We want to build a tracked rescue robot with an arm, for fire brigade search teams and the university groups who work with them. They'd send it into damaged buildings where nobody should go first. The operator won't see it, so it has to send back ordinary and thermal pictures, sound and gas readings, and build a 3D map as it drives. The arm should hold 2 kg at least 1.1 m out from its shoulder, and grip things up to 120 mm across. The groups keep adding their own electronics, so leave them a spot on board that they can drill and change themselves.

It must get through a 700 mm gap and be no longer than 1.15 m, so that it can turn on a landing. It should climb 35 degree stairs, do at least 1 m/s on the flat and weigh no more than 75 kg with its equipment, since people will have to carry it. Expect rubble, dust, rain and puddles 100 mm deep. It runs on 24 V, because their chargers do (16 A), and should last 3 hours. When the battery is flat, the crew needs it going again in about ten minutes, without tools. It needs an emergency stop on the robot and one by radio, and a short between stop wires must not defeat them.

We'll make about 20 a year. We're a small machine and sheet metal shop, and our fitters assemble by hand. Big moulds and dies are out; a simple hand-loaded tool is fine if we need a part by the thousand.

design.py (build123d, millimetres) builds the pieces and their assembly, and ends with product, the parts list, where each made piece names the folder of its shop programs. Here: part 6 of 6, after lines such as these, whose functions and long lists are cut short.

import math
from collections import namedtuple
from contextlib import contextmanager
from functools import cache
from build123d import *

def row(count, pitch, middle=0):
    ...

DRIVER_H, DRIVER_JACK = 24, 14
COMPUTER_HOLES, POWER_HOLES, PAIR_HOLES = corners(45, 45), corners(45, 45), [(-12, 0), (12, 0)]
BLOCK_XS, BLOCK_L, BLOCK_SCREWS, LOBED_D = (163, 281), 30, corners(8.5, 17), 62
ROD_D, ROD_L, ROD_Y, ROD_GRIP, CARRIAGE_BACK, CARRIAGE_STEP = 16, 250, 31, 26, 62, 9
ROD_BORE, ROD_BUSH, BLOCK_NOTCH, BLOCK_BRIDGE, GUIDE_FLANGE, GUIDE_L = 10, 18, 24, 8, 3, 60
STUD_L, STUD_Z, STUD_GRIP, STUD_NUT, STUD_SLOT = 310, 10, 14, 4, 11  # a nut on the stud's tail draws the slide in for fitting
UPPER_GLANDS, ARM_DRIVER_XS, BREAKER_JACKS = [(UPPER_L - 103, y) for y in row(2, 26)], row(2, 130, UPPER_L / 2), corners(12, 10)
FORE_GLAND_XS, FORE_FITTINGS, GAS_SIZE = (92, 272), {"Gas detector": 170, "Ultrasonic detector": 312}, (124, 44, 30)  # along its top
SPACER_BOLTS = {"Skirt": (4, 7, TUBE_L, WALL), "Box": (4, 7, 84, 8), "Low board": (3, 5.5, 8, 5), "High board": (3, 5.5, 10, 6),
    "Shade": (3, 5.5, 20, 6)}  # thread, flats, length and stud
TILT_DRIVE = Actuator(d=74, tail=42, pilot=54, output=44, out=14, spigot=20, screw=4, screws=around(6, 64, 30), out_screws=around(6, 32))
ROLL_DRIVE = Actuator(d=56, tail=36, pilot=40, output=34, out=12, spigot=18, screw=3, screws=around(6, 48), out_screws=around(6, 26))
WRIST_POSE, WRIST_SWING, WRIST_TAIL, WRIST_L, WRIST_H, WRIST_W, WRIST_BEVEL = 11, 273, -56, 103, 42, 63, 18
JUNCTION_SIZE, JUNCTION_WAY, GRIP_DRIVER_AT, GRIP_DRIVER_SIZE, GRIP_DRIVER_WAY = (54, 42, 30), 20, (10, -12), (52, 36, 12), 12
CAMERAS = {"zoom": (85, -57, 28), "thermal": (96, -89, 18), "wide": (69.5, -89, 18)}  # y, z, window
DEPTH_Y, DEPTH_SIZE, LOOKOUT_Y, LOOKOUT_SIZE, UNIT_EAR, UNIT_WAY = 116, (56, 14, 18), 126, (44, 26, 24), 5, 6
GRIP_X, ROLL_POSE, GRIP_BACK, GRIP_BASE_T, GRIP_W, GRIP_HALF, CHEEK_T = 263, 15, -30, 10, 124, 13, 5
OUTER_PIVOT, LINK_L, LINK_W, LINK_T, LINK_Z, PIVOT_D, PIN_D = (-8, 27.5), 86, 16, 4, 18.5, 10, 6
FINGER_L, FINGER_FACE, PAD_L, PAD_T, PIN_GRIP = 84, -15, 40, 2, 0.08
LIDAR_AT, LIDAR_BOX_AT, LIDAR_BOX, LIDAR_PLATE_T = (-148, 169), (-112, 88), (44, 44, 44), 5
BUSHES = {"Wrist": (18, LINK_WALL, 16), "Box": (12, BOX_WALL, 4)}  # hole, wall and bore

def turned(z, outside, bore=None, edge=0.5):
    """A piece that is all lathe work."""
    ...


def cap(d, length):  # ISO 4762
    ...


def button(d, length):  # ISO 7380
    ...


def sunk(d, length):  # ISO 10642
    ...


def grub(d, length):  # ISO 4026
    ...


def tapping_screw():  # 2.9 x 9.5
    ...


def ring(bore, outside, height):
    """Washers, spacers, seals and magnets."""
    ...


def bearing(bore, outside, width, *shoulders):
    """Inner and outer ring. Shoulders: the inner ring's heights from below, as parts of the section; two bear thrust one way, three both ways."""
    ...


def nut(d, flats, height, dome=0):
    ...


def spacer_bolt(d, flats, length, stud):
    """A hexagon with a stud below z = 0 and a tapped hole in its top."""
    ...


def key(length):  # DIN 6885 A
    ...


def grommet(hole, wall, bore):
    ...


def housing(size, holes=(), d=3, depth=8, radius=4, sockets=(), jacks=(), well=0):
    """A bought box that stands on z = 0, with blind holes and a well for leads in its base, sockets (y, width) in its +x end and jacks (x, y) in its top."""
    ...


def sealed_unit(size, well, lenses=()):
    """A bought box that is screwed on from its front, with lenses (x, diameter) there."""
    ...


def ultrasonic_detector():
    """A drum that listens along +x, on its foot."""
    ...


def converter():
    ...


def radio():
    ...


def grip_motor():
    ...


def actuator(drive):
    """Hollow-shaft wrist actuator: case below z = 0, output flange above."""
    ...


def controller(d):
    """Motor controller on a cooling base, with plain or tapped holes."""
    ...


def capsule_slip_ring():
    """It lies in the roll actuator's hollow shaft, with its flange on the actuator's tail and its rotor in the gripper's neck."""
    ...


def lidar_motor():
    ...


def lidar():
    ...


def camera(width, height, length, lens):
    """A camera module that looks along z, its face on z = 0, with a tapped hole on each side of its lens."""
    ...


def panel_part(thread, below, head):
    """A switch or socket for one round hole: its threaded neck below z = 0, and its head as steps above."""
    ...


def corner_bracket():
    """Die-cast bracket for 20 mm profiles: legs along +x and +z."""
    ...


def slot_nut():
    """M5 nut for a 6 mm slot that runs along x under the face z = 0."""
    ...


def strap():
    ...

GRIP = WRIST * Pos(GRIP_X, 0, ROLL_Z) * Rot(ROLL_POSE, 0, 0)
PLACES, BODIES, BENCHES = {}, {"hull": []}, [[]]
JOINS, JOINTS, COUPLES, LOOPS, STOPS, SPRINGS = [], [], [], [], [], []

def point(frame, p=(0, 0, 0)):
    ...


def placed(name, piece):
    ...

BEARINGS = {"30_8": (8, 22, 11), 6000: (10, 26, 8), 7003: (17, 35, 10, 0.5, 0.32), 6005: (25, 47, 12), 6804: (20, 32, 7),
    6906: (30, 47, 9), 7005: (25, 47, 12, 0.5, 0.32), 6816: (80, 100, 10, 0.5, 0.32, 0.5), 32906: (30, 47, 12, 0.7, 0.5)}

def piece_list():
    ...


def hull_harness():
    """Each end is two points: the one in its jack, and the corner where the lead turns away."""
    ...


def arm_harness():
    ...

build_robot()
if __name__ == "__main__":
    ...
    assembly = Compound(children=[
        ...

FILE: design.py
        *placed("Box bolt", spacer_bolt(*SPACER_BOLTS["Box"])),  # Box bolt
        *placed("Low board bolt", spacer_bolt(*SPACER_BOLTS["Low board"])),  # Low board bolt
        *placed("High board bolt", spacer_bolt(*SPACER_BOLTS["High board"])),  # High board bolt
        *placed("Shade bolt", spacer_bolt(*SPACER_BOLTS["Shade"])),  # Shade bolt
        *placed("Radio", radio()),  # Radio
        *placed("Radio stop", housing((70, 44, 14), PAIR_HOLES, 4, sockets=[(0, 14)])),  # Radio stop
        *placed("Slot nut", slot_nut()),  # Slot nut
        *placed("Corner bracket", corner_bracket()),  # Corner bracket
        *placed("Lidar interface", housing(LIDAR_BOX, PAIR_HOLES, 3, sockets=[(-10, 14), (10, 10)])),  # Lidar interface
        *placed("Lidar motor case", lidar_motor()[0]),  # Lidar motor case
        *placed("Lidar motor rotor", lidar_motor()[1]),  # Lidar motor rotor
        *placed("Lidar", lidar()),  # Lidar
        *placed("Stop collar", ring(22.3, 46, 1)),  # Stop collar
        *placed("Stop button", panel_part(22, 36, [(28, 8), (18, 14), (38, 26)])),  # Stop button
        *placed("Box strap", strap()),  # Box strap
        *placed("Arm motor controller", controller(3)),  # Arm motor controller
        *placed("Arm breakers", housing((50, 42, DRIVER_H), PAIR_HOLES, 3, jacks=BREAKER_JACKS)),  # Arm breakers
        *placed("Gland nut", nut(12, 18, 6)),  # Gland nut
        *placed("Head converter", converter()),  # Head converter
        *placed("Wrist actuator case", actuator(TILT_DRIVE)[0]),  # Wrist actuator case
        *placed("Wrist actuator output", actuator(TILT_DRIVE)[1]),  # Wrist actuator output
        *placed("Roll actuator case", actuator(ROLL_DRIVE)[0]),  # Roll actuator case
        *placed("Roll actuator output", actuator(ROLL_DRIVE)[1]),  # Roll actuator output
        *placed("Head slip ring case", capsule_slip_ring()[0]),  # Head slip ring case
        *placed("Head slip ring rotor", capsule_slip_ring()[1]),  # Head slip ring rotor
        *placed("Gas detector", housing(GAS_SIZE, PAIR_HOLES, 3, sockets=[(-11, 10), (11, 10)])),  # Gas detector
        *placed("Ultrasonic detector", ultrasonic_detector()),  # Ultrasonic detector
        *placed("Wrist grommet", grommet(*BUSHES["Wrist"])),  # Wrist grommet
        *placed("Box grommet", grommet(*BUSHES["Box"])),  # Box grommet
        *placed("Junction box", sealed_unit(JUNCTION_SIZE, JUNCTION_WAY)),  # Junction box
        *placed("Gripper controller", housing(GRIP_DRIVER_SIZE, PAIR_HOLES, well=GRIP_DRIVER_WAY)),  # Gripper controller
        *placed("Lookout camera", sealed_unit(LOOKOUT_SIZE, UNIT_WAY, [(0, 14)])),  # Lookout camera
        *placed("Zoom camera", camera(42, 34, 58, CAMERAS["zoom"][2] - 6)),  # Zoom camera
        *placed("Zoom window", turned(0, [(CAMERAS["zoom"][2] - 0.1, 2)], edge=0)),  # Zoom window
        *placed("Thermal camera", camera(26, 26, 30, CAMERAS["thermal"][2] - 6)),  # Thermal camera
        *placed("Thermal window", turned(0, [(CAMERAS["thermal"][2] - 0.1, 2)], edge=0)),  # Thermal window
        *placed("Wide camera", camera(26, 26, 24, CAMERAS["wide"][2] - 6)),  # Wide camera
        *placed("Wide window", turned(0, [(CAMERAS["wide"][2] - 0.1, 2)], edge=0)),  # Wide window
        *placed("Gripper motor case", grip_motor()[0]),  # Gripper motor case
        *placed("Gripper motor shaft", grip_motor()[1]),  # Gripper motor shaft
        *placed("Bearing 30_8 inner ring", bearing(*BEARINGS["30_8"])[0]),  # Bearing 30_8 inner ring
        *placed("Bearing 30_8 outer ring", bearing(*BEARINGS["30_8"])[1]),  # Bearing 30_8 outer ring
        *placed("Sensor hub", housing((56, 30, 16), PAIR_HOLES, 3, jacks=[(x, 0) for x in row(4, 13)])),  # Sensor hub
        *placed("Depth camera", sealed_unit(DEPTH_SIZE, UNIT_WAY, [(x, 7) for x in row(3, 12)])),  # Depth camera
        *placed("Key 40", key(40)),  # Key 40
        *placed("Dome nut", nut(12, 18, 9.6, 24)),  # Dome nut
        *placed("Bearing 6804 inner ring", bearing(*BEARINGS[6804])[0]),  # Bearing 6804 inner ring
        *placed("Bearing 6804 outer ring", bearing(*BEARINGS[6804])[1]),  # Bearing 6804 outer ring
        *placed("Axle washer", ring(8.4, 24, 2)),  # Axle washer
        *placed("Bearing 6000 inner ring", bearing(*BEARINGS[6000])[0]),  # Bearing 6000 inner ring
        *placed("Bearing 6000 outer ring", bearing(*BEARINGS[6000])[1]),  # Bearing 6000 outer ring
        *placed("Roller washer", ring(5.3, 15, 1.2)),  # Roller washer
        *placed("Guide rod", turned(0, [(ROD_D, ROD_L)], [(ROD_BORE, ROD_L)], edge=1)),  # Guide rod
        *placed("Guide bush", ring(ROD_D + 0.1, ROD_BUSH + 0.08, BLOCK_L)),  # Guide bush
        *placed("Tension stud", turned(-STUD_L, [(8, 0)])),  # Tension stud
        *placed("Stud nut", nut(8, 13, STUD_NUT)),  # Stud nut
        *placed("Button screw M3x6", button(3, 6)),  # Button screw M3x6
        *placed("Button screw M3x8", button(3, 8)),  # Button screw M3x8
        *placed("Button screw M3x10", button(3, 10)),  # Button screw M3x10
        *placed("Button screw M3x12", button(3, 12)),  # Button screw M3x12
        *placed("Button screw M4x6", button(4, 6)),  # Button screw M4x6
        *placed("Button screw M4x8", button(4, 8)),  # Button screw M4x8
        *placed("Button screw M4x10", button(4, 10)),  # Button screw M4x10
        *placed("Button screw M4x12", button(4, 12)),  # Button screw M4x12
        *placed("Button screw M5x8", button(5, 8)),  # Button screw M5x8
        *placed("Button screw M5x10", button(5, 10)),  # Button screw M5x10
        *placed("Button screw M5x12", button(5, 12)),  # Button screw M5x12
        *placed("Button screw M5x16", button(5, 16)),  # Button screw M5x16
        *placed("Button screw M5x20", button(5, 20)),  # Button screw M5x20
        *placed("Button screw M5x25", button(5, 25)),  # Button screw M5x25
        *placed("Button screw M5x30", button(5, 30)),  # Button screw M5x30
        *placed("Button screw M5x35", button(5, 35)),  # Button screw M5x35
        *placed("Cap screw M3x10", cap(3, 10)),  # Cap screw M3x10
        *placed("Cap screw M3x16", cap(3, 16)),  # Cap screw M3x16
        *placed("Cap screw M4x10", cap(4, 10)),  # Cap screw M4x10
        *placed("Cap screw M4x12", cap(4, 12)),  # Cap screw M4x12
        *placed("Cap screw M4x16", cap(4, 16)),  # Cap screw M4x16
        *placed("Cap screw M4x40", cap(4, 40)),  # Cap screw M4x40
        *placed("Cap screw M5x12", cap(5, 12)),  # Cap screw M5x12
        *placed("Cap screw M5x16", cap(5, 16)),  # Cap screw M5x16
        *placed("Cap screw M5x20", cap(5, 20)),  # Cap screw M5x20
        *placed("Cap screw M5x30", cap(5, 30)),  # Cap screw M5x30
        *placed("Cap screw M6x16", cap(6, 16)),  # Cap screw M6x16
        *placed("Cap screw M6x20", cap(6, 20)),  # Cap screw M6x20
        *placed("Cap screw M8x16", cap(8, 16)),  # Cap screw M8x16
        *placed("Cap screw M8x20", cap(8, 20)),  # Cap screw M8x20
        *placed("Countersunk screw M4x12", sunk(4, 12)),  # Countersunk screw M4x12
        *placed("Countersunk screw M5x16", sunk(5, 16)),  # Countersunk screw M5x16
        *placed("Countersunk screw M5x25", sunk(5, 25)),  # Countersunk screw M5x25
        *placed("Countersunk screw M5x35", sunk(5, 35)),  # Countersunk screw M5x35
        *placed("Countersunk screw M6x16", sunk(6, 16)),  # Countersunk screw M6x16
        *placed("Set screw M4x4", grub(4, 4)),  # Set screw M4x4
        *placed("Set screw M4x12", grub(4, 12)),  # Set screw M4x12
        *placed("Set screw M5x5", grub(5, 5)),  # Set screw M5x5
        *placed("Set screw M6x6", grub(6, 6)),  # Set screw M6x6
        *placed("Set screw M8x25", grub(8, 25)),  # Set screw M8x25
        *placed("Tapping screw", tapping_screw()),  # Tapping screw
    ])

    def drive(joint, motor, copy, rated, peak, speed, brake=False, parts=("case", "shaft")):
        return {"joint": joint, "by": [f"{motor} {part}-{copy}" for part in parts], "rated": rated, "peak": peak, "speed": speed, "brake": brake}

    product = {
        "name": "Tracked rescue robot with a five-axis arm",
        "yearly": 20,
        "pieces": piece_list(),
        "bodies": BODIES,
        # Every screw and lock nut goes in with thread locker, which also seals those that pass the hull's walls. It can crack
        # ABS, so the bolts and cover screws of the groups' box go in with polyurethane sealant instead. Flange sealant lies
        # under the flanges and link covers and round the spigots, and grease in the gears; none of these is listed
        "joins": JOINS,
        "joints": JOINTS,
        "stops": STOPS,
        "loops": LOOPS,
        "couples": COUPLES,
        "springs": SPRINGS,
        "drives": [
            drive("right track", "Track motor", 1, 29, 60, 670, True),
            drive("left track", "Track motor", 2, 29, 60, 670, True),
            drive("flipper", "Flipper motor", 1, 230, 300, 40, True),  # its peak is what the clutch lets through
            *[drive(joint, "Arm motor", k, 135, 180, 16, True) for k, joint in enumerate(("turret", "shoulder", "elbow"), 1)],
            drive("wrist", "Wrist actuator", 1, 16, 37, 45, True, ("case", "output")),
            drive("head", "Roll actuator", 1, 5, 11, 90, True, ("case", "output")),
            drive("gripper", "Gripper motor", 1, 10, 14, 30, True),
            drive("lidar", "Lidar motor", 1, 0.3, 0.6, 180, False, ("case", "rotor")),
        ],
        "tools": [{"on": "Gripper palm-1", "at": point(GRIP, (LINK_L + FINGER_L - PAD_L / 2, 0, 0)), "payload_kg": 2}],
        # Rails    24 V, 100 A  battery, main fuse, contactor, branch fuses with the return bar; 16 mm2; 79 A with all drives at their ratings,
        #                       139 A at all peaks. The main switch works the battery's own disconnect
        #          24 V,  40 A  a branch fuse and a twin lead of 6 mm2 for each track's controller: 20 A rated, 41 A peak
        #          24 V,  20 A  flipper's controller, 2.5 mm2: 12 and 16 A
        #          24 V,  10 A  turret's controller, 1.5 mm2: 6 and 8 A
        #          24 V,  30 A  brake chopper, 4 mm2: it holds the bus under 31 V when the motors feed back and the battery is cut off
        #          24 V,  30 A  arm, 4 mm2, by the slip ring's 40 A pair: 21 A rated, 33 A for the seconds of a peak; then the arm breakers,
        #                       15 A and 1.5 mm2 each, for shoulder, elbow and wrist
        #          24 V,   4 A  junction box: gripper's controller, 2.4 A peak with the brake; its motor hangs on the head slip ring's three 6 A rings
        #          24 V,  20 A  charging lead, 2.5 mm2, fused in the main fuse's holder
        #          24 V,  10 A  power board, 1.5 mm2, fused there too; it and all below stay live at a stop
        #          24 V,   5 A  power board: computer, network switch, contactor's coil, torque-off lines; by passive PoE the lidar with its
        #                       motor, radio and hull cameras
        #          24 V,   3 A  power board, by the slip ring's 5 A pair: converter on the turret
        #          12 V,   3 A  that converter, by the data trunk to the junction box: gas and ultrasonic detectors, and the
        #                       sensor hub with cameras, sensor board and microphone board, 1.5 A
        #          12 V,   2 A  power board: stop relays, radio stop and lamps
        #           5 V,   2 A  power board: inertial unit
        # Base     controllers 1 to 4 (30 A, 60 A peak): right track, flipper, turret, left track; a hybrid cable each for phases, brake and encoder
        # Arm      controllers: shoulder and elbow (10 A), gripper (3 A), a hybrid cable to each motor; wrist actuators and lidar motor have their own drivers
        # Angles   each encoder board goes to the controller of its axis by a grey lead; CAN and both torque-off lines run from controller to controller
        # Sensors  inertial unit by USB to the computer; hull cameras to the network switch, and the lidar by its motor's slip ring and its
        #          interface box; head cameras and boards by the hub and the turret's slip ring to the computer
        # Stop     two channels, each through its own contact of the button and of the radio stop to its own force-guided relay on the power
        #          board; one switches plus and the other minus, so a short between them trips their fuse. Contacts of both relays in series
        #          feed three separate fused outputs: the contactor's coil, and behind diodes the torque-off lines A and B. Without either line
        #          every controller cuts its torque and drops its brake, and the computer clears its commands. Only a fresh press of the radio's
        #          reset key restarts it, and only after both relays and the contactor have reported open; the contactor precharges the bus
        # Cooling  no fan: the controllers give their heat to the hull and to the links
        "cables": hull_harness() + arm_harness(),
        "order": BENCHES[0],
        "show": [
            {"move": {"left track": 180, "right track": -180, "lidar": 180, "flipper": -4}, "seconds": 1.2, "steady": True},
            {"move": {"shoulder": 100, "elbow": 65, "wrist": -WRIST_POSE, "lidar": 360, "flipper": 0}, "seconds": 1.6},
            {"move": {"turret": 15, "shoulder": 150, "elbow": 130, "wrist": -40 - WRIST_POSE, "head": 90 - ROLL_POSE, "gripper": 30,
                "lidar": 540}, "seconds": 1.6},
            {"move": {"gripper": -13, "lidar": 630}, "seconds": 0.7},
            {"move": {"turret": -35, "shoulder": 90, "elbow": 115, "wrist": -25 - WRIST_POSE, "head": -ROLL_POSE, "lidar": 810}, "seconds": 1.4},
        ],
        # The dowel holes of these pairs are reamed through both pieces, while they are screwed together.
        "tolerances": {"together": [["Flipper hub", "Flipper arm"], ["Output shaft", "Turntable"]]},
        "spec": {"grams": 75000, "size": [1000, 580, None], "volts": 24, "run_hours": 3},
    }
